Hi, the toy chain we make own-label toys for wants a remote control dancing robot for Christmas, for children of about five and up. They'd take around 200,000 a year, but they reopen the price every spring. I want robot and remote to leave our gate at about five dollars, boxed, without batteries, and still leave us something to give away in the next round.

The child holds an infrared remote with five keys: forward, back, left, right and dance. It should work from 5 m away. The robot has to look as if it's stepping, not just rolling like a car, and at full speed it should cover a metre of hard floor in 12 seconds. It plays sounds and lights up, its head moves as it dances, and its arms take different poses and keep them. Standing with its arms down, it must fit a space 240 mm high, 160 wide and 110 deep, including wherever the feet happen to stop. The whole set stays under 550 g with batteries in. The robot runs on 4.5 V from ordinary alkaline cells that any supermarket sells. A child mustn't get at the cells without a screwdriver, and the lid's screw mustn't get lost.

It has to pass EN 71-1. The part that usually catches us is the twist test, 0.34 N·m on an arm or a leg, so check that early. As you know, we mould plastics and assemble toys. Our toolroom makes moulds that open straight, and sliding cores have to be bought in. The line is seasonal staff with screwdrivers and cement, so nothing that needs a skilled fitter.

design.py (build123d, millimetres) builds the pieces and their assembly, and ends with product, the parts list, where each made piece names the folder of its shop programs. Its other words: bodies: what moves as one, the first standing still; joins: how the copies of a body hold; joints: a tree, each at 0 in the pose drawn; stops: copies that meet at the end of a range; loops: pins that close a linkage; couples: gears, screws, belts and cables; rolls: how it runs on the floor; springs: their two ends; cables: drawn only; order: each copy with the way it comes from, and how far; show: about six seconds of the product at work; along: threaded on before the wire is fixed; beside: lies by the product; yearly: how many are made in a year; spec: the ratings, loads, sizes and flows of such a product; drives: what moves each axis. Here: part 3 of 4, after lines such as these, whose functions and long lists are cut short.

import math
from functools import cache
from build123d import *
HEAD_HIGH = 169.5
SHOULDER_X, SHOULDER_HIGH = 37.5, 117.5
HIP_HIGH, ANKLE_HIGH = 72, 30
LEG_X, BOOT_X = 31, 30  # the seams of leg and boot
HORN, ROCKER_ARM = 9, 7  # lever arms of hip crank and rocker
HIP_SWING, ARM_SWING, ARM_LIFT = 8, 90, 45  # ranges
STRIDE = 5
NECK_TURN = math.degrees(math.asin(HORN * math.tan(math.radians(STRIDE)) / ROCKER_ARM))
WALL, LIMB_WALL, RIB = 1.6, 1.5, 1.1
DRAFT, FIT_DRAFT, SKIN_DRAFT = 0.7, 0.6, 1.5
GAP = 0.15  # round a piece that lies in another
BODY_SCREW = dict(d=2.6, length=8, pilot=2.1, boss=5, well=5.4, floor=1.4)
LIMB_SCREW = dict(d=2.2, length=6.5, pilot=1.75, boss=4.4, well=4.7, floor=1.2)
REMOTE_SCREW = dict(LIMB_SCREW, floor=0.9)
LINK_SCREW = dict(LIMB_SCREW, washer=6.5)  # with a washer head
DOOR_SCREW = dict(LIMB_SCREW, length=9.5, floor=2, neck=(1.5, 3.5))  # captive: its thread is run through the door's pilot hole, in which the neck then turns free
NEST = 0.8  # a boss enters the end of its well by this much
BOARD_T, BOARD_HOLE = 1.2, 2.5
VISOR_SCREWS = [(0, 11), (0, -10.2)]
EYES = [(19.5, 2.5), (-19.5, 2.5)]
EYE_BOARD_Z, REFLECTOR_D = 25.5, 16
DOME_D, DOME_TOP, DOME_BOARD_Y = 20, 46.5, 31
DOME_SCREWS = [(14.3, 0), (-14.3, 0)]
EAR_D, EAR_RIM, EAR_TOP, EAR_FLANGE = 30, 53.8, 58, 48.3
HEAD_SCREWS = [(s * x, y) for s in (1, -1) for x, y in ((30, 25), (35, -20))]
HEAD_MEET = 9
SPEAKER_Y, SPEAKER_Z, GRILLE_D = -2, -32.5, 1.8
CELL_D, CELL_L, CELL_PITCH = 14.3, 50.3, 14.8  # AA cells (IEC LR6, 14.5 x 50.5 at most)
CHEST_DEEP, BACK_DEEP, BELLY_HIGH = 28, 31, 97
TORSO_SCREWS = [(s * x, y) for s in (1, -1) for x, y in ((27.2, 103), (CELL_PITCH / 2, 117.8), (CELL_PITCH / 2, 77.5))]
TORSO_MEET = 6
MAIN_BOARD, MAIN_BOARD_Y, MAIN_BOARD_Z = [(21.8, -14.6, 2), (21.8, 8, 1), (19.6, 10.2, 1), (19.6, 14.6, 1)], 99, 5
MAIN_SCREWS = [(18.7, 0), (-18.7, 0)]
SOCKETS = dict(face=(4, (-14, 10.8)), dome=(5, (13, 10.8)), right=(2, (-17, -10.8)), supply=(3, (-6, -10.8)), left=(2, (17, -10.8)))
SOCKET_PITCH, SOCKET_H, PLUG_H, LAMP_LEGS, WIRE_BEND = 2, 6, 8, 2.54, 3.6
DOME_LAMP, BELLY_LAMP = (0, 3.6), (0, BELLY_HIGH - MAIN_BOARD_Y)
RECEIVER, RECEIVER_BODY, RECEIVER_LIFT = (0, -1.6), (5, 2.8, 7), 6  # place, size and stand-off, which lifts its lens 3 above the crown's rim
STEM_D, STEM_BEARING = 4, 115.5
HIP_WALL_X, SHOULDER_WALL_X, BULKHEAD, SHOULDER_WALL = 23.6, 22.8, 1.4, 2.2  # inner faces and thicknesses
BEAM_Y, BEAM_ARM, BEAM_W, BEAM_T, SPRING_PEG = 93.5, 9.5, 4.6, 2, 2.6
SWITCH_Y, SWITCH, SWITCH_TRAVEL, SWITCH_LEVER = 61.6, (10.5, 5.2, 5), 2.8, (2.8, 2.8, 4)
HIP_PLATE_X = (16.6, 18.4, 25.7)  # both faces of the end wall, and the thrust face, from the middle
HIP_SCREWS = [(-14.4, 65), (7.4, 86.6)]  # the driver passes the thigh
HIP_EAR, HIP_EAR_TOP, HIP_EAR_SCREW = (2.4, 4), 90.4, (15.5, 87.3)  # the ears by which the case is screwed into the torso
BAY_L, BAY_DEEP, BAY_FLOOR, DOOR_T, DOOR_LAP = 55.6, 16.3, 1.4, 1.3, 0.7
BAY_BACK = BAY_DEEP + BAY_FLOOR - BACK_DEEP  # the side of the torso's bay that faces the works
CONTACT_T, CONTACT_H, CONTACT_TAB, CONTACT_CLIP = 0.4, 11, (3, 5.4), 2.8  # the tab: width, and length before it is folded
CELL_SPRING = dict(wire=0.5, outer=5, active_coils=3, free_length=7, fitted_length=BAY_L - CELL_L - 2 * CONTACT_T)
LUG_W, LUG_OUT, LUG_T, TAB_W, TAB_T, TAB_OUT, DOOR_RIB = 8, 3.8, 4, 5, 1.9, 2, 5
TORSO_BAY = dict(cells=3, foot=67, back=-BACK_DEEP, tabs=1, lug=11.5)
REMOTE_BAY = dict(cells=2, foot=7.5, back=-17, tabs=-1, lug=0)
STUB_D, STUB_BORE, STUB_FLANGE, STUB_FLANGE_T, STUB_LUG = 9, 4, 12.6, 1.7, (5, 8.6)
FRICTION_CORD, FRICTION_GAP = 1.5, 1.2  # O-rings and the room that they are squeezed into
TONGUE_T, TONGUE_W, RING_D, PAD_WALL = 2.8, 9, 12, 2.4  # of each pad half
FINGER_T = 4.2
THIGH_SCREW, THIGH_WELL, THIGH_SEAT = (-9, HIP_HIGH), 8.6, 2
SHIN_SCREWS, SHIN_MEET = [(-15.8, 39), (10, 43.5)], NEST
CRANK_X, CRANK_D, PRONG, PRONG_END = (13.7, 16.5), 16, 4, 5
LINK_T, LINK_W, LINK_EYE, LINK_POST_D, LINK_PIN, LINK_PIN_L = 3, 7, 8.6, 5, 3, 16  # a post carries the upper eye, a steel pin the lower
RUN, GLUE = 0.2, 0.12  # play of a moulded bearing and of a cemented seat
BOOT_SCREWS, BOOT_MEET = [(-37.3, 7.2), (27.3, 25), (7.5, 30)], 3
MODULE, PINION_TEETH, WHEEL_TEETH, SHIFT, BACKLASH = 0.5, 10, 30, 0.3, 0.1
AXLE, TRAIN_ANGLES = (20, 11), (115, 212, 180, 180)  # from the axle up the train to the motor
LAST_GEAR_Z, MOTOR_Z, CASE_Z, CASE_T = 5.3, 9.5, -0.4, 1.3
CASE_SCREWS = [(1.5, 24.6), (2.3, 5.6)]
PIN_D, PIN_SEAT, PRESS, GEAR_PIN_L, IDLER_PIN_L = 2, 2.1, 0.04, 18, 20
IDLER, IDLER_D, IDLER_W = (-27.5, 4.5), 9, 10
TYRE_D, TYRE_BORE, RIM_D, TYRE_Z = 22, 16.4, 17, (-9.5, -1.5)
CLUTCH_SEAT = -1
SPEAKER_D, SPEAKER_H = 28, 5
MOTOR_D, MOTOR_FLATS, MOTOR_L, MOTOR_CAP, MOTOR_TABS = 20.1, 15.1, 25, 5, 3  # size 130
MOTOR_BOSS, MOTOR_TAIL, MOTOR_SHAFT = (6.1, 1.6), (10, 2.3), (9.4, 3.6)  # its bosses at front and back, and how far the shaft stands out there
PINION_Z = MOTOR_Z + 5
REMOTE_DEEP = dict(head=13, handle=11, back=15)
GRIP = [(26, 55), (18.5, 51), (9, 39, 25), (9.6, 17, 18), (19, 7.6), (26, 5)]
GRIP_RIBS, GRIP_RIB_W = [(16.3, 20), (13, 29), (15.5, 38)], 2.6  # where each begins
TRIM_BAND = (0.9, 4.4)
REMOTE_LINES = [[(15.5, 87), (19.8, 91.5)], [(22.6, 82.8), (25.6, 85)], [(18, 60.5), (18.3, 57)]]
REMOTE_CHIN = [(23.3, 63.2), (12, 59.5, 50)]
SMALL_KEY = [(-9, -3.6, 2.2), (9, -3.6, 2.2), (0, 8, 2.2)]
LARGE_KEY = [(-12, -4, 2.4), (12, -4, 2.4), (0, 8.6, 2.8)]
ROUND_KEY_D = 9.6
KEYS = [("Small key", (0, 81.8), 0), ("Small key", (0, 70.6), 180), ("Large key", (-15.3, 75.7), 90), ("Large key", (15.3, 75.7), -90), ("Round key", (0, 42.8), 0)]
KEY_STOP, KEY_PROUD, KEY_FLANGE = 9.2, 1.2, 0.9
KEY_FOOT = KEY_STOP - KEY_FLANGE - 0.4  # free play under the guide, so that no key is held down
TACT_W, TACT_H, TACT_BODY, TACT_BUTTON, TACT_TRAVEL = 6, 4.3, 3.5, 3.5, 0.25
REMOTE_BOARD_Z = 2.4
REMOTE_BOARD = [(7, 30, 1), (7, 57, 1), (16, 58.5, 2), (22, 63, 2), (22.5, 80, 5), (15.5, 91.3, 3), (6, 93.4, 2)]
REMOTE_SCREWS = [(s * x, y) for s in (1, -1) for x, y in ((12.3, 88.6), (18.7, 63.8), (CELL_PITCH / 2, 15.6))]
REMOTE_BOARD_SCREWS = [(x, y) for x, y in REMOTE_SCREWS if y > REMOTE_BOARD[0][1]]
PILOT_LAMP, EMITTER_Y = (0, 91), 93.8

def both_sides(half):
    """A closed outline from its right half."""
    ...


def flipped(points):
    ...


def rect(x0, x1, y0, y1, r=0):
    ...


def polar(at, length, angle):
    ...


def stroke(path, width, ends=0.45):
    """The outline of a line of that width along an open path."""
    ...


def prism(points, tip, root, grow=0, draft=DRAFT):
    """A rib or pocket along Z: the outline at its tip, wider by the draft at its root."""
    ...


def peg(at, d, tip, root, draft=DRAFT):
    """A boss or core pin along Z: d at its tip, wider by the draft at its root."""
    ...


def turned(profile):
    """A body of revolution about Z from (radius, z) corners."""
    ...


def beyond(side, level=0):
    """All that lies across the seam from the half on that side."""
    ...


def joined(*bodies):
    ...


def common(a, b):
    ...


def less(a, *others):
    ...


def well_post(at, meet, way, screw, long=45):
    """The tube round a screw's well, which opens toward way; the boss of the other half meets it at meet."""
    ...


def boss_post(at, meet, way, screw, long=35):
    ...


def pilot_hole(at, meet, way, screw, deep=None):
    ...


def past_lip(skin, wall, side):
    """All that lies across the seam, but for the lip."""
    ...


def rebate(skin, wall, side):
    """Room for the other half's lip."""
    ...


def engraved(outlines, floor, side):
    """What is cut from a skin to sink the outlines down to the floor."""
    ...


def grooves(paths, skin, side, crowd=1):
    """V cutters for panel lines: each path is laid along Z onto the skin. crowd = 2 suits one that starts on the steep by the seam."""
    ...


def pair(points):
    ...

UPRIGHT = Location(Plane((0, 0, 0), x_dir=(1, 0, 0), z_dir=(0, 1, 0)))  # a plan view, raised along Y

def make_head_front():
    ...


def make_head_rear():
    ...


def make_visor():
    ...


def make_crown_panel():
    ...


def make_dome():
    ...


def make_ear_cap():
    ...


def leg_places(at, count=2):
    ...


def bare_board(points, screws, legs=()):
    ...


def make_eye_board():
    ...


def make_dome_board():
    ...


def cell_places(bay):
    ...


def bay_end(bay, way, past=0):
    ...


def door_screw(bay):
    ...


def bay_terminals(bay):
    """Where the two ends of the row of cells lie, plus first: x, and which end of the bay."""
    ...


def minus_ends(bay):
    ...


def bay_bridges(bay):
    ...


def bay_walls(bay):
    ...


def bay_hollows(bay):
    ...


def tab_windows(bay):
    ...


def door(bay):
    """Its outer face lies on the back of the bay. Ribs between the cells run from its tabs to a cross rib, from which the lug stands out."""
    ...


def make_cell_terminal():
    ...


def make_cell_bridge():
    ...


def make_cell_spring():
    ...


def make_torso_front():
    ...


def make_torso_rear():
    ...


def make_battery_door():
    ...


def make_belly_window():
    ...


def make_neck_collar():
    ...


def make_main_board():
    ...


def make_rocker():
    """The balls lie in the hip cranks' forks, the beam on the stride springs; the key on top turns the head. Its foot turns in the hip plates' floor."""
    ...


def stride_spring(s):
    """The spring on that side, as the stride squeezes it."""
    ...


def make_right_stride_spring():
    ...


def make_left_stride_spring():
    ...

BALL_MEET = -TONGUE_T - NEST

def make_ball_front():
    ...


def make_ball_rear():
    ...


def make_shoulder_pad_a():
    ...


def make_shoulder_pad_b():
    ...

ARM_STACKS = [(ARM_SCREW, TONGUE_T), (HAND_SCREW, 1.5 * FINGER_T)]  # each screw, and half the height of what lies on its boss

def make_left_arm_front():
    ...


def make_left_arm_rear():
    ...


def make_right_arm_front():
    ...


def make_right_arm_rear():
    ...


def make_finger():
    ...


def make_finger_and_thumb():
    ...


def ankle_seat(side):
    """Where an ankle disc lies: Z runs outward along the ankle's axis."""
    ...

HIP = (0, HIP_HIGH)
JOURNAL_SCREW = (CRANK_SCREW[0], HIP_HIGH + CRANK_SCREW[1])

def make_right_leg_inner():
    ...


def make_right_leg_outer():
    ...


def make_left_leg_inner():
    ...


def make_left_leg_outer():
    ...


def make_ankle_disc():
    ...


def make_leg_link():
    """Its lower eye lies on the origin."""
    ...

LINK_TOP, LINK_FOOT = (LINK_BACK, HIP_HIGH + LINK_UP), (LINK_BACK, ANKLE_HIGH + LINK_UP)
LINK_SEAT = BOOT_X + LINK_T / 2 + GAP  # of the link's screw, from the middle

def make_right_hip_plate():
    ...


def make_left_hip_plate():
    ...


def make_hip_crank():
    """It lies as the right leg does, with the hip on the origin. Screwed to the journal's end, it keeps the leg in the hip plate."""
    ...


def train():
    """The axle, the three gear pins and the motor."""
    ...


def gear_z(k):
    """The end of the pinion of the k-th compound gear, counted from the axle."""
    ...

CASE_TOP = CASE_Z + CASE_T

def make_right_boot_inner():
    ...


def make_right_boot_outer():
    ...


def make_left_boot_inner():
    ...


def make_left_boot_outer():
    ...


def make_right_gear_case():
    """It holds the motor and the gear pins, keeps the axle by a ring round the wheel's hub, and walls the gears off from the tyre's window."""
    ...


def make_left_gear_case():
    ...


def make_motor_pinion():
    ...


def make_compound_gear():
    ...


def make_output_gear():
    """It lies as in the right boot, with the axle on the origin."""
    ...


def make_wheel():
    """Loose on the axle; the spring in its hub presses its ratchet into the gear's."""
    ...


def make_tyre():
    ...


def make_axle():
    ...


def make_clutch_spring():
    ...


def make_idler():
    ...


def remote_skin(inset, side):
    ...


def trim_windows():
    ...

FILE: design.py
def key_body(name, tip, root, grow=0, draft=DRAFT):
    if name == "Round key":
        return peg((0, 0), ROUND_KEY_D + 2 * grow, tip, root, draft)
    return prism(SMALL_KEY if name == "Small key" else LARGE_KEY, tip, root, grow, draft)


def key_place(at, turn):
    return Pos(*at) * Rot(0, 0, turn)


REMOTE_BOARD_TOP = REMOTE_BOARD_Z + BOARD_T


def make_remote_front():
    inside = remote_skin(LIMB_WALL / 2, 1)
    meets = [REMOTE_BOARD_TOP if at in REMOTE_BOARD_SCREWS else REMOTE_BOARD_Z for at in REMOTE_SCREWS]
    with BuildPart() as shell:
        add(remote_skin(0, 1))
        add([remote_skin(LIMB_WALL, 1), past_lip(remote_skin, LIMB_WALL, 1)], mode=Mode.SUBTRACT)
        add([common(key_place(at, turn) * key_body(name, KEY_STOP, 15, RUN + 1), inside) for name, at, turn in KEYS])  # guides
        add([common(boss_post(at, meet, -1, LIMB_SCREW, 15), inside) for at, meet in zip(REMOTE_SCREWS, meets)])
        add([key_place(at, turn) * key_body(name, 16, KEY_STOP - 0.5, RUN) for name, at, turn in KEYS], mode=Mode.SUBTRACT)
        add([pilot_hole(at, meet, -1, REMOTE_SCREW, REMOTE_BOARD_Z + 6.4 - meet) for at, meet in zip(REMOTE_SCREWS, meets)], mode=Mode.SUBTRACT)
        add([peg(PILOT_LAMP, 2, 5, 15, 0), *(prism(points, 20, -2, GAP) for points in trim_windows())], mode=Mode.SUBTRACT)
        add(grooves([*(path for line in REMOTE_LINES for path in pair(line)), [*REMOTE_CHIN, *flipped(REMOTE_CHIN[::-1])]], remote_skin(0, 1), 1), mode=Mode.SUBTRACT)
    return shell.part


def trim_panels(grow, foot):
    return joined(*(prism(points, 20, foot, grow) for points in trim_windows()))


def trim_backing(foot):
    """The flanges behind the panels and the band between them lie in here."""
    return joined(trim_panels(RIB + 0.2, foot), prism(rect(-35, 35, 30, 105), foot, TRIM_BAND[1], draft=0))


def grip_hollows(grow):
    return [common(prism(points, 20, -1, grow - RIB - 0.2), remote_skin(LIMB_WALL + 0.2 - grow, 1)) for points in pair(GRIP)]


def emitter_notch():
    """For the emitter's lens and for its flange."""
    return [UPRIGHT * prism(rect(-half, half, -REMOTE_BOARD_TOP - 0.25 - half, 2, 1.5), EMITTER_Y - 4, EMITTER_Y + reach, draft=0) for half, reach in ((1.6, 5), (2.1, 1.1))]


def make_remote_trim():
    """Grips, ears and nose, joined by a band inside the shell."""
    with BuildPart() as trim:
        add(less(common(trim_panels(-0.05, 0), remote_skin(-0.2, 1)), remote_skin(LIMB_WALL + 0.4, 1)))
        add(less(common(trim_backing(TRIM_BAND[0]), remote_skin(LIMB_WALL + 0.1, 1)), remote_skin(LIMB_WALL + 1.35, 1)))
        add(grip_hollows(0), mode=Mode.SUBTRACT)
        add(emitter_notch(), mode=Mode.SUBTRACT)
        ribs = [stroke([(s * x, y), (s * 26, y)], GRIP_RIB_W) for s in (1, -1) for x, y in GRIP_RIBS]
        add(engraved(ribs, remote_skin(0.5, 1), 1), mode=Mode.SUBTRACT)
    return trim.part


def make_remote_rear():
    inside, seat = joined(remote_skin(LIMB_WALL / 2, -1), beyond(-1)), REMOTE_BOARD_Z - REMOTE_SCREW["floor"]
    with BuildPart() as shell:
        add(remote_skin(0, -1))
        add([remote_skin(LIMB_WALL, -1), beyond(-1), less(rebate(remote_skin, LIMB_WALL, -1), *(prism(points, 2, -2, draft=0) for points in trim_windows()))], mode=Mode.SUBTRACT)
        add(common(bay_walls(REMOTE_BAY), inside))
        add([common(well_post(at, REMOTE_BOARD_Z - NEST, -1, LIMB_SCREW, 20), inside) for at in REMOTE_SCREWS])
        add(prism(rect(-5, 5, KEYS[-1][1][1] - RIB / 2, KEYS[-1][1][1] + RIB / 2), REMOTE_BOARD_Z, 0))  # rib under the round key
        add(bay_hollows(REMOTE_BAY), mode=Mode.SUBTRACT)
        add(tab_windows(REMOTE_BAY), mode=Mode.SUBTRACT)
        add([peg(at, LIMB_SCREW["well"], seat, -20) for at in REMOTE_SCREWS] + [peg(at, LIMB_SCREW["d"] + 0.3, seat - 1, 5, 0) for at in REMOTE_SCREWS], mode=Mode.SUBTRACT)
    return shell.part


def make_remote_door():
    return door(REMOTE_BAY)


def key(name):
    top = REMOTE_DEEP["handle" if name == "Round key" else "head"] + KEY_PROUD
    with BuildPart() as cap:
        add(key_body(name, top, KEY_FOOT))
        fillet(cap.edges().group_by(Axis.Z)[-1], 0.7)
        add(key_body(name, KEY_FOOT + KEY_FLANGE, KEY_FOOT, KEY_FLANGE, 0))
        add(key_body(name, top - 1.4, KEY_FOOT - 1, -1.2), mode=Mode.SUBTRACT)
        add(peg((0, 0), 2.4, REMOTE_BOARD_TOP + TACT_H, top - 1))  # bears on the switch
        if name != "Round key":
            add(key_body(name, top - 0.3, top + 1, -2.2, 0), mode=Mode.SUBTRACT)
    return cap.part


def make_small_key():
    return key("Small key")


def make_large_key():
    return key("Large key")


def make_round_key():
    return key("Round key")


def make_remote_board():
    return bare_board(REMOTE_BOARD, REMOTE_BOARD_SCREWS)


# ======== Bought parts

def tapping_screw(screw):
    d, long = screw["d"], screw["length"]
    shank, head = [(d / 2, 0)], [(0.95 * d, 0)]
    if "neck" in screw:
        neck, neck_l = screw["neck"]
        shank = [(d / 2, -neck_l), (neck / 2, 0.3 - neck_l), (neck / 2, 0)]
    if "washer" in screw:
        head = [(screw["washer"] / 2, 0), (screw["washer"] / 2, 0.5), (0.95 * d, 0.6)]
    with BuildPart() as part:
        add(turned([(0, -long), (0.1 * d, -long), (d / 2, 0.8 * d - long), *shank, *head, (0.95 * d, 0.45 * d), (0.63 * d, 0.83 * d, 0.3 * d), (0, 0.83 * d)]))
        with Locations((0, 0, 0.83 * d)):
            for turn in (0, 90):
                Box(d, 0.22 * d, d, rotation=(0, 0, turn), mode=Mode.SUBTRACT)
    return part.part


def dowel(d, long):
    with BuildPart() as pin:
        Cylinder(d / 2, long, align=(Align.CENTER, Align.CENTER, Align.MIN))
        chamfer(pin.edges().filter_by(GeomType.CIRCLE), 0.2)
    return pin.part


def o_ring(d, cord):
    with BuildPart() as ring:
        Torus((d + cord) / 2, cord / 2)
    return ring.part


def lamp(d):
    high = 1.72 * d
    with BuildPart() as led:
        add(turned([(0, 0), (d / 2 + 0.4, 0), (d / 2 + 0.4, 1), (d / 2, 1), (d / 2, high, d / 2 - 0.05), (0, high)]))
        with Locations((-LAMP_LEGS / 2, 0, -2), (LAMP_LEGS / 2, 0, -2)):
            Box(0.5, 0.5, 4)
    return led.part


def make_receiver():
    """It stands in its holder on z = 0, and its lens looks toward -Y."""
    wide, thick, high = RECEIVER_BODY
    with BuildPart() as receiver:
        Box(3 * LAMP_LEGS, thick + 0.4, RECEIVER_LIFT, align=(Align.CENTER, Align.CENTER, Align.MIN))
        with Locations((0, 0, RECEIVER_LIFT)):
            Box(wide, thick, high, align=(Align.CENTER, Align.CENTER, Align.MIN))
        with Locations((0, -thick / 2, RECEIVER_LIFT + 0.6 * high)):
            Sphere(2)
        with Locations(*[(*at, -1.2) for at in leg_places((0, 0), 3)]):
            Box(0.5, 0.4, 2.4)
    return receiver.part


def make_cell():
    with BuildPart() as cell:
        add(turned([(0, 0), (CELL_D / 2, 0, 0.5), (CELL_D / 2, CELL_L - 1.2, 0.5), (2.55, CELL_L - 1.2), (2.55, CELL_L), (0, CELL_L)]))
    return cell.part


def make_motor():
    with BuildPart() as motor:
        for less_by, top, long in ((0, 0, MOTOR_L - MOTOR_CAP), (1, MOTOR_CAP - MOTOR_L, MOTOR_CAP)):
            with BuildSketch(Plane.XY.offset(top)):
                Circle((MOTOR_D - less_by) / 2)
                Rectangle(MOTOR_D + 1, MOTOR_FLATS - less_by, mode=Mode.INTERSECT)
            extrude(amount=-long)
        fillet(motor.faces().sort_by(Axis.Z)[-1].edges(), 0.9)
        add([peg((0, 0), MOTOR_BOSS[0], 0, MOTOR_BOSS[1], 0), peg((0, 0), MOTOR_TAIL[0], -MOTOR_L, -MOTOR_L - MOTOR_TAIL[1], 0)])
        add(peg((0, 0), PIN_D + 0.04, -MOTOR_L - 3, 3, 0), mode=Mode.SUBTRACT)
        with Locations(*[(s * MOTOR_D / 3, 0, -MOTOR_L - MOTOR_TABS / 2) for s in (1, -1)]):
            Box(0.4, 2, MOTOR_TABS)  # terminals
    return motor.part


def make_motor_shaft():
    with BuildPart() as shaft:
        add(peg((0, 0), PIN_D, -MOTOR_L - MOTOR_SHAFT[1], MOTOR_SHAFT[0], 0))
        chamfer(shaft.edges().group_by(Axis.Z)[-1], 0.2)
    return shaft.part


def make_speaker():
    """The rim lies on z = 0 and the sound goes to +Z."""
    r = SPEAKER_D / 2
    with BuildPart() as speaker:
        add(turned([(0, -SPEAKER_H), (6.75, -SPEAKER_H, 0.5), (6.75, -3.1), (11, -3.1), (11.7, -1.1), (r, -1.1), (r, 0), (r - 2, 0), (r - 2, -0.4), (r - 4.5, -0.4), (4.8, -1.8), (2.5, -0.8, 4), (0, -0.8)]))
        with Locations((0, -8.9, -3.4)):
            Box(5.1, 3.6, 0.6)  # terminals
    return speaker.part


def make_power_switch():
    """Its face lies on z = 0 and the lever points to -Z."""
    with BuildPart() as body:
        Box(*SWITCH, align=(Align.CENTER, Align.CENTER, Align.MIN))
        Box(SWITCH_LEVER[0] + SWITCH_TRAVEL + 0.04, SWITCH_LEVER[1] + 0.2, 3, mode=Mode.SUBTRACT)
        with Locations(*[(k * SWITCH_TRAVEL, 0, SWITCH[2] + 1.5) for k in (-1, 0, 1)]):
            Box(0.4, 1.6, 3)  # solder tags
    return body.part


def make_switch_lever():
    with BuildPart() as lever:
        with Locations((0, 0, 1.45)):
            Box(*SWITCH_LEVER[:2], SWITCH_LEVER[2] + 1.45, align=(Align.CENTER, Align.CENTER, Align.MAX))
    return lever.part


def make_key_switch():
    with BuildPart() as body:
        Box(TACT_W, TACT_W, TACT_BODY, align=(Align.CENTER, Align.CENTER, Align.MIN))
        add(peg((0, 0), TACT_BUTTON + 0.2, TACT_BODY - 0.8 - TACT_TRAVEL, TACT_H, 0), mode=Mode.SUBTRACT)
        with Locations((0, 0, 0.15)), GridLocations(7.4, 4.5, 2, 2):
            Box(1.6, 0.7, 0.3)  # terminals
    return body.part


def make_key_switch_button():
    with BuildPart() as button:
        add(peg((0, 0), TACT_BUTTON, TACT_BODY - 0.8, TACT_H, 0))
    return button.part


def socket(ways):
    with BuildPart() as header:
        Box(SOCKET_PITCH * ways + 1.9, 4.5, SOCKET_H, align=(Align.CENTER, Align.CENTER, Align.MIN))
        with Locations((0, 0, SOCKET_H)):
            Box(SOCKET_PITCH * ways + 0.9, 3.5, 9, mode=Mode.SUBTRACT)
            with Locations((0, 2)):
                Box(1.2, 1, 7, mode=Mode.SUBTRACT)  # keyway
    return header.part


def plug(ways):
    with BuildPart() as housing:
        add([prism(rect(-ways - 0.46, ways + 0.46, -1.76, 1.76), SOCKET_H - 4.5, PLUG_H, draft=0), prism(rect(-0.5, 0.5, 1, 2.2), SOCKET_H - 3.4, PLUG_H, draft=0)])
        add(prism(rect(-ways - 0.9, ways + 0.9, -2.25, 2.25), PLUG_H - 1, PLUG_H, draft=0))  # grip
    return housing.part


# ======== Where everything lies

SIDES = (-1, 1)  # the robot's right, then its left
HANDS = {-1: "right", 1: "left"}
LEG_L = HIP_HIGH - ANKLE_HIGH
SAG = LEG_L * (1 - math.cos(math.radians(STRIDE)))
FRONT_ON, SIDE_ON, ROUND_ABOUT = Location(Plane.XZ), Location(Plane.YZ), Rot(0, 180, 0)
TORSO_AT = Pos(0, 0, -SAG) * FRONT_ON
HIPS_AT = Pos(0, 0, -SAG) * SIDE_ON
ROCKER_AT = Rot(0, 0, NECK_TURN) * TORSO_AT
HEAD_AT = ROCKER_AT * Pos(0, HEAD_HIGH)
DOME_AT = HEAD_AT * UPRIGHT * Pos(0, 0, DOME_BOARD_Y)
MAIN_AT = TORSO_AT * Pos(0, MAIN_BOARD_Y, MAIN_BOARD_Z)

SPEAKER_AT = HEAD_AT * Pos(0, SPEAKER_Y, SPEAKER_Z) * ROUND_ABOUT
SWITCH_AT = TORSO_AT * Pos(0, SWITCH_Y, WALL - BACK_DEEP)
REMOTE_AT = Pos(-134, -78, 9.3) * Rot(0, 40, 0) * FRONT_ON


def arm_at(s):
    return TORSO_AT * Pos(s * SHOULDER_X, SHOULDER_HIGH)


def ball_at(s):
    return arm_at(s) * Rot(0, 0, 90 - 90 * s)


def claw_at(s):
    return arm_at(s) * Rot(0, 90 - 90 * s, 0)


def leg_at(s):
    return Pos(0, 0, HIP_HIGH - SAG) * Rot(s * STRIDE, 0, 0) * Pos(s * LEG_X, 0, -HIP_HIGH) * SIDE_ON


def boot_at(s):
    return Pos(s * BOOT_X, LEG_L * math.sin(math.radians(s * STRIDE))) * SIDE_ON


def within(frame, s, at, z, way=1, turn=0):
    """A place in a leg or boot, given as for the right-hand one; way = 1 points its Z toward the other leg."""
    return frame(s) * Pos(*at, -s * z) * Rot(0, 0, turn) * Rot(90 + 90 * s * way, 0, 0)


def facing_in(s):
    return Rot(0, 90 + 90 * s, 0)


def screw_at(frame, at, seat, way):
    return frame * Pos(*at, seat) * Rot(90 - 90 * way, 0, 0)


def gear_turns():
    """How each gear is turned so that its teeth mesh, from the output gear up to the motor's pinion."""
    turns = [0]
    for line in TRAIN_ANGLES:
        turns.append(line + 180 + 180 / PINION_TEETH - (turns[-1] - line) * WHEEL_TEETH / PINION_TEETH)
    return turns


def bay_places(frame, bay):
    """Cells, springs, bridges and terminals of a bay. The first cell has its plus at the lower end."""
    floor, xs, minus = bay["back"] + BAY_DEEP, cell_places(bay), minus_ends(bay)

    def on_end(x, way, off=0, up=0):
        return frame * Location(Plane((x, bay_end(bay, way, -off), floor - up), x_dir=(-way, 0, 0), z_dir=(0, -way, 0)))

    return dict(cells=[on_end(x, way, CONTACT_T + CELL_SPRING["fitted_length"], CELL_D / 2) for x, way in zip(xs, minus)],
                springs=[on_end(x, way, CONTACT_T, CELL_D / 2) for x, way in zip(xs, minus)],
                bridges=[on_end(x, way) for x, way in bay_bridges(bay)],
                terminals=[on_end(x, way) for x, way in bay_terminals(bay)])


BAYS = [(TORSO_AT, TORSO_BAY), (REMOTE_AT, REMOTE_BAY)]
IN_BAYS = {kind: [place for frame, bay in BAYS for place in bay_places(frame, bay)[kind]] for kind in ("cells", "springs", "bridges", "terminals")}
KEY_SWITCHES = [REMOTE_AT * Pos(*at, REMOTE_BOARD_TOP) for _, at, _ in KEYS]


def socket_at(name):
    return MAIN_AT * Pos(*SOCKETS[name][1], BOARD_T)


def keys_at(kind):
    return [REMOTE_AT * key_place(at, turn) for name, at, turn in KEYS if name == kind]


if __name__ == "__main__":
    body_screw, limb_screw, link_screw, captive_screw = map(tapping_screw, (BODY_SCREW, LIMB_SCREW, LINK_SCREW, DOOR_SCREW))
    ear_cap, ball_front, ball_rear, pad_a, pad_b, finger, finger_and_thumb = make_ear_cap(), make_ball_front(), make_ball_rear(), make_shoulder_pad_a(), make_shoulder_pad_b(), make_finger(), make_finger_and_thumb()
    hip_crank, leg_link, link_pin, ankle_disc = make_hip_crank(), make_leg_link(), dowel(LINK_PIN, LINK_PIN_L), make_ankle_disc()
    motor, motor_shaft, motor_pinion, compound_gear, output_gear = make_motor(), make_motor_shaft(), make_motor_pinion(), make_compound_gear(), make_output_gear()
    wheel, tyre, axle, clutch_spring, idler, gear_pin, idler_pin = make_wheel(), make_tyre(), make_axle(), make_clutch_spring(), make_idler(), dowel(PIN_D, GEAR_PIN_L), dowel(PIN_D, IDLER_PIN_L)
    cell, cell_spring, cell_bridge, cell_terminal, large_lamp, small_lamp = make_cell(), make_cell_spring(), make_cell_bridge(), make_cell_terminal(), lamp(5), lamp(3)
    small_key, large_key, key_switch, key_button = make_small_key(), make_large_key(), make_key_switch(), make_key_switch_button()
    swing_ring, lift_ring = o_ring(STUB_D, FRICTION_CORD), o_ring(4.5, FRICTION_CORD)
    motor_socket, motor_plug = socket(2), plug(2)
    places, turns, floor = train(), gear_turns(), LIMB_SCREW["floor"]
    assembly = Compound(children=[
        TORSO_AT * make_torso_rear(),  # Torso rear-1
        TORSO_AT * make_torso_front(),  # Torso front-1
        TORSO_AT * make_belly_window(),  # Belly window-1
        TORSO_AT * make_neck_collar(),  # Neck collar-1
        TORSO_AT * make_battery_door(),  # Battery door-1
        *[screw_at(TORSO_AT, at, TORSO_MEET - BODY_SCREW["floor"], -1) * body_screw for at in TORSO_SCREWS],  # Torso screw
        *[screw_at(frame, door_screw(bay), bay["back"] + LUG_T - DOOR_SCREW["floor"], -1) * captive_screw for frame, bay in BAYS],  # Door screw
        *[place * cell for place in IN_BAYS["cells"]],  # Cell
        *[place * cell_spring for place in IN_BAYS["springs"]],  # Cell spring
        *[place * cell_bridge for place in IN_BAYS["bridges"]],  # Cell bridge
        *[place * cell_terminal for place in IN_BAYS["terminals"]],  # Cell terminal
        SWITCH_AT * make_power_switch(),  # Power switch-1
        SWITCH_AT * Pos(SWITCH_TRAVEL / 2, 0) * make_switch_lever(),  # Switch lever-1
        MAIN_AT * make_main_board(),  # Main board-1
        MAIN_AT * Pos(*BELLY_LAMP, BOARD_T) * large_lamp,  # Belly LED-1
        *[socket_at(HANDS[s]) * motor_socket for s in SIDES],  # Socket
        *[socket_at(HANDS[s]) * motor_plug for s in SIDES],  # Plug
        socket_at("supply") * socket(3),  # Supply socket-1
        socket_at("supply") * plug(3),  # Supply plug-1
        socket_at("face") * socket(4),  # Head socket-1
        socket_at("face") * plug(4),  # Head plug-1
        socket_at("dome") * socket(5),  # Dome socket-1
        socket_at("dome") * plug(5),  # Dome plug-1
        *[screw_at(MAIN_AT, at, BOARD_T, 1) * limb_screw for at in MAIN_SCREWS],  # Main board screw
        ROCKER_AT * make_rocker(),  # Rocker-1
        TORSO_AT * Pos(-BEAM_ARM, BEAM_Y, BAY_BACK) * make_right_stride_spring(),  # Right stride spring-1
        TORSO_AT * Pos(BEAM_ARM, BEAM_Y, BAY_BACK) * make_left_stride_spring(),  # Left stride spring-1
        HEAD_AT * make_head_rear(),  # Head rear-1
        HEAD_AT * make_head_front(),  # Head front-1
        HEAD_AT * make_visor(),  # Visor-1
        HEAD_AT * make_crown_panel(),  # Crown panel-1
        DOME_AT * make_dome(),  # Dome-1
        *[HEAD_AT * Rot(0, 90 * s, 0) * Pos(0, 0, EAR_FLANGE) * ear_cap for s in SIDES],  # Ear cap
        *[screw_at(HEAD_AT, at, HEAD_MEET - BODY_SCREW["floor"], -1) * body_screw for at in HEAD_SCREWS],  # Head screw
        HEAD_AT * Pos(0, 0, EYE_BOARD_Z - BOARD_T) * make_eye_board(),  # Eye board-1
        *[HEAD_AT * Pos(*at, EYE_BOARD_Z) * large_lamp for at in EYES],  # Eye LED
        *[screw_at(HEAD_AT, at, EYE_BOARD_Z - BOARD_T, -1) * limb_screw for at in VISOR_SCREWS],  # Visor screw
        DOME_AT * Pos(0, 0, -BOARD_T) * make_dome_board(),  # Dome board-1
        DOME_AT * Pos(*DOME_LAMP) * large_lamp,  # Dome LED-1
        DOME_AT * Pos(*RECEIVER) * make_receiver(),  # Receiver-1
        *[screw_at(DOME_AT, at, -BOARD_T, -1) * limb_screw for at in DOME_SCREWS],  # Dome screw
        SPEAKER_AT * make_speaker(),  # Speaker-1
        *[ball_at(s) * ball_front for s in SIDES],  # Ball front
        *[ball_at(s) * ball_rear for s in SIDES],  # Ball rear
        *[screw_at(ball_at(s), (0, 0), BALL_MEET - floor, -1) * limb_screw for s in SIDES],  # Pivot screw
        *[ball_at(s) * Pos(SHOULDER_WALL_X - SHOULDER_X - FRICTION_GAP / 2, 0) * Rot(0, 90, 0) * swing_ring for s in SIDES],  # Swing O-ring
        *[ball_at(s) * Pos(0, 0, TONGUE_T + FRICTION_GAP / 2) * lift_ring for s in SIDES],  # Lift O-ring
        *[claw_at(s) * pad_a for s in SIDES],  # Shoulder pad A
        *[claw_at(s) * pad_b for s in SIDES],  # Shoulder pad B
        arm_at(-1) * make_right_arm_front(),  # Right arm front-1
        arm_at(-1) * make_right_arm_rear(),  # Right arm rear-1
        arm_at(1) * make_left_arm_front(),  # Left arm front-1
        arm_at(1) * make_left_arm_rear(),  # Left arm rear-1
        *[claw_at(s) * finger_and_thumb for s in SIDES],  # Finger and thumb
        *[claw_at(s) * Pos(0, 0, s * k * FINGER_T) * finger for s in SIDES for k in (1, -1)],  # Finger
        *[screw_at(arm_at(s), (s * x, y), -high - NEST - floor, -1) * limb_screw for s in SIDES for (x, y), high in ARM_STACKS],  # Arm screw
        HIPS_AT * make_right_hip_plate(),  # Right hip plate-1
        HIPS_AT * make_left_hip_plate(),  # Left hip plate-1
        *[screw_at(HIPS_AT, at, NEST + BODY_SCREW["floor"], 1) * body_screw for at in HIP_SCREWS],  # Hip screw
        *[screw_at(TORSO_AT, at, 0.05 - HIP_EAR[0], 1) * body_screw for at in both_sides([HIP_EAR_SCREW])],  # Hip ear screw
        *[leg_at(s) * Pos(0, HIP_HIGH) * facing_in(s) * hip_crank for s in SIDES],  # Hip crank
        *[within(leg_at, s, JOURNAL_SCREW, LEG_X - CRANK_X[0]) * body_screw for s in SIDES],  # Crank screw
        leg_at(-1) * make_right_leg_inner(),  # Right leg inner-1
        leg_at(-1) * make_right_leg_outer(),  # Right leg outer-1
        leg_at(1) * make_left_leg_inner(),  # Left leg inner-1
        leg_at(1) * make_left_leg_outer(),  # Left leg outer-1
        *[leg_at(s) * Pos(0, 0, (1 + s) * (BOOT_X - LEG_X)) * ankle_seat(-s * side) * ankle_disc for s in SIDES for side in (1, -1)],  # Ankle disc
        *[within(leg_at, s, THIGH_SCREW, -THIGH_SEAT, -1) * limb_screw for s in SIDES],  # Thigh screw
        *[within(leg_at, s, at, SHIN_MEET + floor) * limb_screw for s in SIDES for at in SHIN_SCREWS],  # Shin screw
        *[boot_at(s) * Pos(*LINK_FOOT) * Rot(0, 0, s * STRIDE) * leg_link for s in SIDES],  # Leg link
        *[within(boot_at, s, LINK_FOOT, -LINK_PIN_L / 2) * link_pin for s in SIDES],  # Link pin
        *[screw_at(HIPS_AT, LINK_TOP, s * LINK_SEAT, s) * link_screw for s in SIDES],  # Link screw
        boot_at(-1) * make_right_boot_inner(),  # Right boot inner-1
        boot_at(-1) * make_right_boot_outer(),  # Right boot outer-1
        boot_at(-1) * make_right_gear_case(),  # Right gear case-1
        boot_at(1) * make_left_boot_inner(),  # Left boot inner-1
        boot_at(1) * make_left_boot_outer(),  # Left boot outer-1
        boot_at(1) * make_left_gear_case(),  # Left gear case-1
        *[within(boot_at, s, at, BOOT_MEET + floor) * limb_screw for s in SIDES for at in BOOT_SCREWS],  # Boot screw
        *[within(boot_at, s, at, CASE_Z, -1) * limb_screw for s in SIDES for at in CASE_SCREWS],  # Gear case screw
        *[within(boot_at, s, places[4], MOTOR_Z, turn=90) * motor for s in SIDES],  # Motor
        *[within(boot_at, s, places[4], MOTOR_Z) * motor_shaft for s in SIDES],  # Motor shaft
        *[within(boot_at, s, places[4], PINION_Z, turn=turns[4]) * motor_pinion for s in SIDES],  # Motor pinion
        *[within(boot_at, s, places[k], gear_z(k), turn=turns[k]) * compound_gear for s in SIDES for k in (1, 2, 3)],  # Compound gear
        *[within(boot_at, s, places[k], CASE_TOP) * gear_pin for s in SIDES for k in (1, 2, 3)],  # Gear pin
        *[within(boot_at, s, AXLE, 0) * output_gear for s in SIDES],  # Output gear
        *[within(boot_at, s, AXLE, 0) * axle for s in SIDES],  # Axle
        *[within(boot_at, s, AXLE, 0) * wheel for s in SIDES],  # Wheel
        *[within(boot_at, s, AXLE, TYRE_Z[0]) * tyre for s in SIDES],  # Tyre
        *[within(boot_at, s, AXLE, CLUTCH_SEAT, -1) * clutch_spring for s in SIDES],  # Clutch spring
        *[within(boot_at, s, IDLER, 0) * idler for s in SIDES],  # Idler
        *[within(boot_at, s, IDLER, -IDLER_PIN_L / 2) * idler_pin for s in SIDES],  # Idler pin
        REMOTE_AT * make_remote_rear(),  # Remote rear-1
        REMOTE_AT * make_remote_front(),  # Remote front-1
        REMOTE_AT * make_remote_trim(),  # Remote trim-1
        REMOTE_AT * make_remote_door(),  # Remote door-1
        REMOTE_AT * Pos(0, 0, REMOTE_BOARD_Z) * make_remote_board(),  # Remote board-1
        REMOTE_AT * Pos(0, EMITTER_Y, REMOTE_BOARD_TOP + 0.25) * UPRIGHT * small_lamp,  # Emitter-1
        *[place * key_switch for place in KEY_SWITCHES],  # Key switch
        *[place * key_button for place in KEY_SWITCHES],  # Key switch button
        *[place * small_key for place in keys_at("Small key")],  # Small key
        *[place * large_key for place in keys_at("Large key")],  # Large key
        keys_at("Round key")[0] * make_round_key(),  # Round key-1
        *[screw_at(REMOTE_AT, at, REMOTE_BOARD_Z - REMOTE_SCREW["floor"], -1) * limb_screw for at in REMOTE_SCREWS],  # Remote screw
    ])


# ======== The product

WHITE, BLACK, BLUE = "white plastic", "#101012 plastic", "#0038e0 clear plastic"
MADE = {
    ("ABS", WHITE): ["Head front", "Head rear", "Torso front", "Torso rear", "Battery door", "Ball front", "Ball rear", "Right arm front", "Right arm rear", "Left arm front", "Left arm rear",
                     "Right leg inner", "Right leg outer", "Left leg inner", "Left leg outer", "Remote front", "Remote rear", "Remote door", "Small key", "Large key", "Round key"],
    ("ABS", BLACK): ["Crown panel", "Ear cap", "Neck collar", "Shoulder pad A", "Shoulder pad B", "Finger", "Finger and thumb", "Right hip plate", "Left hip plate", "Hip crank", "Ankle disc",
                     "Right boot inner", "Right boot outer", "Left boot inner", "Left boot outer", "Right gear case", "Left gear case", "Remote trim"],
    ("PC", BLUE): ["Visor", "Dome", "Belly window"],
    ("acetal (POM)", WHITE): ["Rocker", "Leg link", "Motor pinion", "Compound gear", "Output gear", "Wheel", "Idler"],
    ("TPE", "black rubber"): ["Tyre"],
    ("cold-heading steel C10C", "zinc steel"): ["Axle"],
    ("spring steel", "steel"): ["Clutch spring", "Right stride spring", "Left stride spring"],
    ("spring steel", "nickel"): ["Cell spring"],
    ("steel DC01", "nickel"): ["Cell bridge", "Cell terminal"],
    ("FR4", "green"): ["Main board", "Eye board", "Dome board", "Remote board"],
}
MOTOR = "small brushed DC motor 130, 6 V, 12500 rpm, with knurled shaft and leads soldered on"
SLIDE_SWITCH = "slide switch SPDT, 10.5 x 5.2, 1.5 A 12 V, with leads soldered on"
TACT_SWITCH = "tactile switch 6 x 6 x 4.3, surface mount, 1.6 N"
BOUGHT = {
    **{name: {"bought": "TAPPING 2.6x8"} for name in ("Head screw", "Torso screw", "Hip screw", "Hip ear screw", "Crank screw")},
    **{name: {"bought": "TAPPING 2.2x6.5"} for name in ("Main board screw", "Visor screw", "Dome screw", "Pivot screw", "Arm screw", "Thigh screw", "Shin screw", "Boot screw", "Gear case screw", "Remote screw")},
    **{name: {"bought": kind, "material": "zinc steel", "finish": "zinc steel", "grams": 0.35, "threads": [{"male": True, "d": screw["d"], "pitch": -0.8, "from": [0, 0, -neck], "to": [0, 0, -screw["length"]]}]}
       for name, kind, screw, neck in (("Link screw", "tapping screw for plastics 2.2 x 6.5, washer head 6.5", LINK_SCREW, 0),
                                       ("Door screw", "captive tapping screw for plastics 2.2 x 9.5, necked to 1.5", DOOR_SCREW, DOOR_SCREW["neck"][1]))},
    **{name: {"bought": "LED 5", "finish": "clear"} for name in ("Eye LED", "Dome LED", "Belly LED")},
    "Emitter": {"bought": "LED 3", "finish": "clear"},  # infrared, 940 nm
    "Receiver": {"bought": "infrared receiver TSOP38238, 38 kHz, 2.5 to 5.5 V, in a 6 mm stand-off holder", "material": "pa6", "finish": "black plastic", "grams": 0.4},
    "Cell": {"bought": "CELL AA", "grams": 23},  # alkaline
    "Gear pin": {"bought": f"ISO2338 {PIN_D}x{GEAR_PIN_L}"},
    "Idler pin": {"bought": f"ISO2338 {PIN_D}x{IDLER_PIN_L}"},
    "Link pin": {"bought": f"ISO2338 {LINK_PIN}x{LINK_PIN_L}"},
    "Swing O-ring": {"bought": "ORING 9x1.5"},
    "Lift O-ring": {"bought": "ORING 4.5x1.5"},
    "Motor": {"bought": MOTOR, "material": "steel", "finish": "zinc steel", "grams": 15.9},
    "Motor shaft": {"bought": MOTOR, "material": "steel", "finish": "steel", "grams": 0.94},
    "Speaker": {"bought": "toy speaker with film cone, 28 mm, 16 ohm, 0.5 W, with leads soldered on", "material": "zinc steel", "finish": "zinc steel", "grams": 5.5},
    "Power switch": {"bought": SLIDE_SWITCH, "material": "zinc steel", "finish": "zinc steel", "grams": 0.7},
    "Switch lever": {"bought": SLIDE_SWITCH, "material": "pom", "finish": "red plastic", "grams": 0.06},
    "Key switch": {"bought": TACT_SWITCH, "material": "pa6", "finish": "black plastic", "grams": 0.25},
    "Key switch button": {"bought": TACT_SWITCH, "material": "pom", "finish": "grey plastic", "grams": 0.02},
    **{name: {"bought": f"JST PH connector, {ways} ways, 2 A", "material": "pa6", "finish": "#f2ead2 plastic", "grams": 0.05 * ways}
       for name, ways in (("Socket", 2), ("Plug", 2), ("Supply socket", 3), ("Supply plug", 3), ("Head socket", 4), ("Head plug", 4), ("Dome socket", 5), ("Dome plug", 5))},
}
PIECES = {name: {"folder": name.lower().replace(" ", "_"), "material": material, "finish": finish} for (material, finish), names in MADE.items() for name in names} | BOUGHT
PIECES |= {name: {**PIECES[name], "set": True} for name in ("Cell bridge", "Cell terminal")}


def copies(name, count, group=0):
    """The names of count copies; group 1 is the next count of them."""
    return [f"{name}-{group * count + k + 1}" for k in range(count)]


def spot(frame, x=0, y=0, z=0):
    return [round(v, 3) for v in (frame * Pos(x, y, z)).position]


def way(frame, x, y, z):
    return [round(b - a, 3) for a, b in zip(spot(frame), spot(frame, x, y, z))]


def put(names, source, travel=30):
    return {"put": [names] if isinstance(names, str) else names, "from": source, "travel": travel}


def first(name):
    return {"put": [name]}


X, UP, DOWN, FRONT, REAR = [1, 0, 0], [0, 0, 1], [0, 0, -1], [0, -1, 0], [0, 1, 0]
FACE, NAPE = way(HEAD_AT, 0, 0, 1), way(HEAD_AT, 0, 0, -1)
KEY_COPIES = ["Small key-1", "Small key-2", "Large key-1", "Large key-2", "Round key-1"]
KEY_NAMES = ["forward key", "reverse key", "left key", "right key", "dance key"]
SOCKET_COPIES, PLUG_COPIES = ([*copies(kind.title(), 2), *(f"{name} {kind}-1" for name in ("Supply", "Head", "Dome"))] for kind in ("socket", "plug"))
# each plate of a bay, with the number of the spring that is soldered to it
TORSO_CONTACTS = [("Cell terminal-1", None), ("Cell bridge-1", 1), ("Cell bridge-2", 2), ("Cell terminal-2", 3)]
REMOTE_CONTACTS = [("Cell terminal-3", None), ("Cell bridge-3", 4), ("Cell terminal-4", 5)]
KEYS_UP, KEYS_DOWN = way(REMOTE_AT, 0, 0, 1), way(REMOTE_AT, 0, 0, -1)

bodies = {
    "torso": ["Torso rear-1"],
    "head": ["Rocker-1", "Head rear-1", "Head front-1", "Visor-1", "Crown panel-1", "Dome-1", "Eye board-1", "Dome board-1", "Dome LED-1", "Receiver-1", "Speaker-1",
             *copies("Ear cap", 2), *copies("Head screw", 4), *copies("Eye LED", 2), *copies("Visor screw", 2), *copies("Dome screw", 2)],
    "switch lever": ["Switch lever-1"],
    **{name: [cap, button] for name, cap, button in zip(KEY_NAMES, KEY_COPIES, copies("Key switch button", 5))},
}
joints = [
    # the hips turn the neck by 10 degrees each way; the collar's lug only meets a head that is forced further
    {"name": "neck", "type": "hinge", "on": "torso", "moves": "head", "at": spot(TORSO_AT, 0, STEM_BEARING), "axis": UP},
    {"name": "power", "type": "slide", "on": "torso", "moves": "switch lever", "at": spot(SWITCH_AT), "axis": X, "range": [-SWITCH_TRAVEL, 0]},
    *({"name": name, "type": "slide", "on": "torso", "moves": name, "at": spot(place, z=TACT_H), "axis": KEYS_DOWN, "range": [0, TACT_TRAVEL]} for name, place in zip(KEY_NAMES, KEY_SWITCHES)),
]
joins = [
    ["Belly window-1", "Torso front-1", "glue"], ["Speaker-1", "Head rear-1", "glue"], ["Power switch-1", "Torso rear-1", "glue"],
    ["Belly LED-1", "Main board-1", "solder"], ["Dome LED-1", "Dome board-1", "solder"], ["Receiver-1", "Dome board-1", "solder"], ["Emitter-1", "Remote board-1", "solder"],
    *([name, "Eye board-1", "solder"] for name in copies("Eye LED", 2)),
    *([name, "Main board-1", "solder"] for name in SOCKET_COPIES),
    *([name, "Remote board-1", "solder"] for name in copies("Key switch", 5)),
    *([f"Cell spring-{spring}", plate, "solder"] for plate, spring in TORSO_CONTACTS + REMOTE_CONTACTS if spring),
    *([plate, shell, "stake"] for plates, shell in ((TORSO_CONTACTS, "Torso rear-1"), (REMOTE_CONTACTS, "Remote rear-1")) for plate, _ in plates),
]
stops, loops, couples, springs, drives, limbs_built = [], [], [], [], [], []
GEAR_RATIO = WHEEL_TEETH / PINION_TEETH

for n, s in enumerate(SIDES):
    hand, Hand, k = HANDS[s], HANDS[s].title(), n + 1
    inward, outward, hip_range = [-s, 0, 0], [s, 0, 0], [-HIP_SWING - s * STRIDE, HIP_SWING - s * STRIDE]
    plate, leg_in, leg_out, boot_in, boot_out, case = (f"{Hand} {name}-1" for name in ("hip plate", "leg inner", "leg outer", "boot inner", "boot outer", "gear case"))
    arm_front, arm_rear, gears, pins, discs, fingers = f"{Hand} arm front-1", f"{Hand} arm rear-1", copies("Compound gear", 3, n), copies("Gear pin", 3, n), copies("Ankle disc", 2, n), copies("Finger", 2, n)
    pad_front, pad_rear = (f"Shoulder pad {letter}-{k}" for letter in "AB"[::s])
    shafts = [f"{hand} {name}" for name in ("wheel", "gear 3", "gear 2", "gear 1", "rotor")]
    teeth_on = [f"Output gear-{k}", *gears, f"Motor pinion-{k}"]
    bodies |= {
        f"{hand} ball": [f"{name}-{k}" for name in ("Ball front", "Ball rear", "Pivot screw", "Swing O-ring", "Lift O-ring")],
        f"{hand} arm": [arm_front, arm_rear, pad_front, pad_rear, f"Finger and thumb-{k}", *fingers, *copies("Arm screw", 2, n)],
        f"{hand} leg": [leg_in, leg_out, f"Hip crank-{k}", f"Crank screw-{k}", f"Thigh screw-{k}", *discs, *copies("Shin screw", 2, n)],
        f"{hand} link": [f"Leg link-{k}"],
        f"{hand} boot": [boot_in, boot_out, case, f"Motor-{k}", f"Idler pin-{k}", f"Link pin-{k}", *pins, *copies("Boot screw", 3, n), *copies("Gear case screw", 2, n)],
        shafts[0]: [f"{name}-{k}" for name in ("Output gear", "Axle", "Wheel", "Tyre", "Clutch spring")],  # a blocked wheel slips on the axle, over its ratchet
        **{name: [gear] for name, gear in zip(shafts[1:], gears)},
        shafts[4]: [f"Motor shaft-{k}", f"Motor pinion-{k}"],
        f"{hand} idler": [f"Idler-{k}"],
    }
    joints += [
        {"name": f"{hand} swing", "type": "hinge", "on": "torso", "moves": f"{hand} ball", "at": spot(arm_at(s), s * (SHOULDER_WALL_X + SHOULDER_WALL / 2 - SHOULDER_X)), "axis": [-1, 0, 0],
         "range": [-ARM_SWING, ARM_SWING], "holds_by": [f"Swing O-ring-{k}", "Torso rear-1"]},
        {"name": f"{hand} lift", "type": "hinge", "on": f"{hand} ball", "moves": f"{hand} arm", "at": spot(arm_at(s)), "axis": [0, -s, 0], "range": [0, ARM_LIFT], "holds_by": [f"Lift O-ring-{k}", pad_front]},
        # the springs balance the weight at any stride; the wheels set it through the floor, one boot against the other, and their gearing keeps it
        {"name": f"{hand} hip", "type": "hinge", "on": "torso", "moves": f"{hand} leg", "at": spot(HIPS_AT, *HIP, s * (HIP_PLATE_X[0] + HIP_PLATE_X[2]) / 2), "axis": X} | ({"range": hip_range, "holds_by": ["Right stride spring-1", "Rocker-1"]} if s < 0 else {}),
        {"name": f"{hand} link", "type": "hinge", "on": "torso", "moves": f"{hand} link", "at": spot(HIPS_AT, *LINK_TOP, s * BOOT_X), "axis": X},
        {"name": f"{hand} ankle", "type": "hinge", "on": f"{hand} leg", "moves": f"{hand} boot", "at": spot(boot_at(s), 0, ANKLE_HIGH), "axis": X},
        *({"name": name, "type": "hinge", "on": f"{hand} boot", "moves": name, "at": spot(within(boot_at, s, at, MOTOR_Z)), "axis": X} for name, at in zip(shafts, train())),
        {"name": f"{hand} idler", "type": "hinge", "on": f"{hand} boot", "moves": f"{hand} idler", "at": spot(boot_at(s), *IDLER), "axis": X},
    ]
    joins += [[pad_front, pad_rear, "glue"], [discs[0], leg_in, "glue"], [discs[1], leg_out, "glue"], [f"Motor pinion-{k}", f"Motor shaft-{k}", "press"],
              [f"Output gear-{k}", f"Axle-{k}", "press"], *([pin, case, "press"] for pin in pins),
              [f"Tyre-{k}", f"Wheel-{k}", "press"]]  # the tyre is stretched over the rim
    stops += [*({"joint": f"{hand} swing", "at": at, "between": [f"Ball front-{k}", "Torso rear-1"]} for at in (-ARM_SWING, ARM_SWING)),
              *({"joint": f"{hand} lift", "at": at, "between": [pad_front, f"Ball front-{k}"]} for at in (0, ARM_LIFT)),
              *({"joint": f"{hand} hip", "at": at, "between": [leg_in, plate]} for at in hip_range if s < 0)]
    loops += [{"between": [f"{hand} link", f"{hand} boot"], "at": spot(boot_at(s), *LINK_FOOT), "axis": X},
              # the ball is free in the plane between the fork's two flat prongs; the slot is the way that it takes there
              {"between": [f"{hand} leg", "head"], "type": "slot", "at": spot(ROCKER_AT, s * ROCKER_ARM, HIP_HIGH - HORN), "axis": UP, "along": way(leg_at(s), 0, -ROCKER_ARM, -s * HORN)}]
    springs.append({"copy": f"{Hand} stride spring-1", "from": ["torso", spot(TORSO_AT, s * BEAM_ARM, BEAM_Y, BAY_BACK)], "to": ["head", spot(TORSO_AT, s * BEAM_ARM, BEAM_Y, BAY_BACK + stride_spring(s)["fitted_length"])]})
    couples += [{"follows": shafts[j + 1], "drive": shafts[j], "ratio": -GEAR_RATIO, "between": [teeth_on[j + 1], teeth_on[j]]} for j in range(4)]
    # 0.55 mN m x 81 x 0.65 at 4.5 V and 7500 rpm; the ratchet limits the peak
    drives.append({"joint": shafts[0], "by": [f"Motor-{k}", f"Motor shaft-{k}"], "rated": 0.028, "peak": 0.035, "speed": 550})
    limbs_built += [
        {"group": f"{hand} axle", "steps": [first(f"Axle-{k}"), put(f"Clutch spring-{k}", inward), put(f"Wheel-{k}", inward), put(f"Tyre-{k}", outward)]},
        # the gear case stands on its motor while it is loaded; the boot's inner half then shuts it, and the drive can be run
        {"group": f"{hand} drive", "steps": [
            first(case), put(pins, inward), put([f"Motor-{k}", f"Motor shaft-{k}"], outward), put(f"Motor pinion-{k}", inward), put(f"@{hand} axle", outward, 40), put(f"Output gear-{k}", inward),
            *(put(gear, inward) for gear in gears), put(boot_in, inward, 60), put(copies("Gear case screw", 2, n), outward, 40)]},
        *({"group": f"{hand} {name}", "steps": [first(half), put(disc, source)]} for name, half, disc, source in (("inner shell", leg_in, discs[0], inward), ("outer shell", leg_out, discs[1], outward))),
        # the motor's plug is passed through journal, hip plate and crank as each goes on
        {"group": f"{hand} leg", "steps": [
            first(f"@{hand} drive"), put([f"Idler pin-{k}", f"Link pin-{k}"], outward), put([f"Idler-{k}", f"Leg link-{k}"], outward), put(boot_out, outward, 50), put(copies("Boot screw", 3, n), inward),
            put(f"@{hand} inner shell", inward, 50), put(f"@{hand} outer shell", outward, 50), put(copies("Shin screw", 2, n), inward), put(f"Thigh screw-{k}", outward),
            put(plate, inward, 40), put(f"Link screw-{k}", outward), put(f"Hip crank-{k}", inward, 40), put(f"Crank screw-{k}", inward)]},
        {"group": f"{hand} arm", "steps": [
            first(arm_front), put(pad_front, REAR), put(pad_rear, REAR), put(fingers[0], REAR), put(f"Finger and thumb-{k}", REAR), put(fingers[1], REAR), put(arm_rear, REAR), put(copies("Arm screw", 2, n), REAR),
            put(f"Lift O-ring-{k}", FRONT), put(f"Ball front-{k}", FRONT), put(f"Ball rear-{k}", REAR), put(f"Pivot screw-{k}", REAR), {"put": [f"Swing O-ring-{k}"], "in_place": "opened"}]},
    ]


def cells_in(frame, bay, first_cell, door_copy, screw):
    """Cells and door go in from the back."""
    back, hinge = way(frame, 0, 0, -1), spot(frame, 0, bay_end(bay, bay["tabs"]), bay["back"])
    return [put([f"Cell-{first_cell + k}" for k in range(bay["cells"])], back),
            {"put": [door_copy], "turn": {"at": hinge, "axis": way(frame, bay["tabs"], 0, 0), "angle": 8}, "path": [way(frame, 0, -3 * bay["tabs"], 0), way(frame, 0, 0, -20)]}, put(screw, back)]


def contacts_in(frame, plates):
    """Each plate is pushed home from the bay, and its tabs are folded over from the shell's open side."""
    steps = []
    for plate, spring in plates:
        if spring:
            steps += [{"group": plate, "steps": [first(plate), put(f"Cell spring-{spring}", way(IN_BAYS["springs"][spring - 1], 0, 0, 1), 10)]}]
        steps.append(put(f"@{plate}" if spring else plate, way(frame, 0, 0, -1)))
    return steps


# Gears, axles and the bearings of hips, links, ankles and rocker get silicone grease as they go in, after all cementing.
# The shoulders' O-rings are slid on over a fitting cone, wet with alcohol, and run dry.
# The boards come loaded, all but the main board with their leads on; the cell contacts come with their springs soldered on.
order = [
    *limbs_built,
    {"group": "eyes", "steps": [first("Eye board-1"), put(copies("Eye LED", 2), FACE)]},
    {"group": "face", "steps": [first("Head front-1"), put("Visor-1", FACE), put("@eyes", NAPE, 40), put(copies("Visor screw", 2), NAPE)]},
    {"group": "crown", "steps": [first("Dome board-1"), put(["Dome LED-1", "Receiver-1"], UP), put("Dome-1", UP), put("Crown panel-1", UP), put(copies("Dome screw", 2), DOWN)]},
    {"group": "works", "steps": [
        first("Head rear-1"), put("Speaker-1", FACE, 50), put("@crown", FACE, 70), put(copies("Ear cap", 2), FACE, 50), put("Rocker-1", FACE), put("@face", FACE, 60), put(copies("Head screw", 4), NAPE, 50),
        put("Neck collar-1", DOWN, 80), put("@right leg", [-1, 0, 0], 50), put("@left leg", X, 50), put(copies("Hip screw", 2), X, 60)]},
    {"group": "main board", "steps": [first("Main board-1"), put(["Belly LED-1", *SOCKET_COPIES], FRONT)]},
    first("Torso rear-1"),
    put(["Power switch-1", "Switch lever-1"], FRONT, 50),
    *contacts_in(TORSO_AT, TORSO_CONTACTS),
    put(["Right stride spring-1", "Left stride spring-1"], FRONT, 50), put("@works", FRONT, 90), put(copies("Hip ear screw", 2), FRONT, 50), put("@right arm", FRONT, 60), put("@left arm", FRONT, 60),
    put("@main board", FRONT), put(copies("Main board screw", 2), FRONT), put(PLUG_COPIES, FRONT),
    put("Torso front-1", FRONT, 60), put("Belly window-1", FRONT), put(copies("Torso screw", 6), REAR, 50),
    *cells_in(TORSO_AT, TORSO_BAY, 1, "Battery door-1", "Door screw-1"),
    {"group": "remote board", "steps": [first("Remote board-1"), put([*copies("Key switch", 5), *copies("Key switch button", 5), "Emitter-1"], KEYS_UP)]},
    # the remote's two leads are soldered to the terminals while its shells lie open side by side
    {"group": "remote back", "steps": [first("Remote rear-1"), *contacts_in(REMOTE_AT, REMOTE_CONTACTS)]},
    {"group": "remote", "steps": [
        first("Remote front-1"), put("Remote trim-1", KEYS_DOWN), put(KEY_COPIES, KEYS_DOWN), put("@remote board", KEYS_DOWN), put("@remote back", KEYS_DOWN), put(copies("Remote screw", 6), KEYS_DOWN),
        *cells_in(REMOTE_AT, REMOTE_BAY, 4, "Remote door-1", "Door screw-2")]},
    put("@remote", UP, 60),
]

# Rails: 4.5 V from three AA cells, through the slide switch, a guard against reversed cells and a 1.1 A resettable fuse; 0.7 A walking, 1.5 A as both motors start.
#   Each foot motor (0.25 A, 0.75 A at the start): a bridge of four MOSFETs, ramped over 0.15 s, and a 0.3 A resettable fuse of its own, which a stall trips;
#   a pair through the hollow hip. In a step the slower wheel runs on at 65 mm/s. The switch cuts both drives.
#   Speaker (0.09 A, 0.17 A at the peaks): voice chip U2 and transistor Q1, a pair through the neck. Eye LEDs (15 mA): transistor Q11, a pair through the neck.
#   Dome LED and infrared receiver: four wires through the neck. The belly LED stands on the main board.
# Remote: 3 V from two AA cells, through a guard against reversed cells and a 0.2 A resettable fuse; 50 mA while it sends; a pair from the terminals to its board.
cables = []


def lead(colour, *runs, d=0.8):
    """A wire through runs of (body, frame, points)."""
    points = [(body, Vector(spot(frame, *p))) for body, frame, run in runs for p in run]
    ahead = [((points[min(k + 1, len(points) - 1)][1] - p).normalized() + (p - points[max(k - 1, 0)][1]).normalized()) if 0 < k < len(points) - 1 else points[k + (k == 0)][1] - points[k - (k > 0)][1] for k, (_, p) in enumerate(points)]
    return {"d": d, "finish": f"{colour} plastic", "through": [[body, list(p), [round(v, 3) for v in a.normalized()]] for (body, p), a in zip(points, ahead)]}


def into_plug(name, pin, rise):
    """The last bend of a wire into its plug; it comes from above (1) or below (-1)."""
    ways, (x, y) = SOCKETS[name]
    x, y, z = x + (pin - (ways - 1) / 2) * SOCKET_PITCH, y + MAIN_BOARD_Y, MAIN_BOARD_Z + BOARD_T + PLUG_H
    bend = [(x, *polar((y + rise * WIRE_BEND, z + 0.6), WIRE_BEND, 90 + rise * turn)) for turn in (-45, 0, 45)]
    return [*bend, (x, y, z)]


def tag(bay, k):
    """Where the wire is soldered onto the folded tab of a cell terminal."""
    x, end = bay_terminals(bay)[k]
    return x, bay_end(bay, end, -3), bay["back"] + BAY_DEEP + BAY_FLOOR + 2 * CONTACT_T
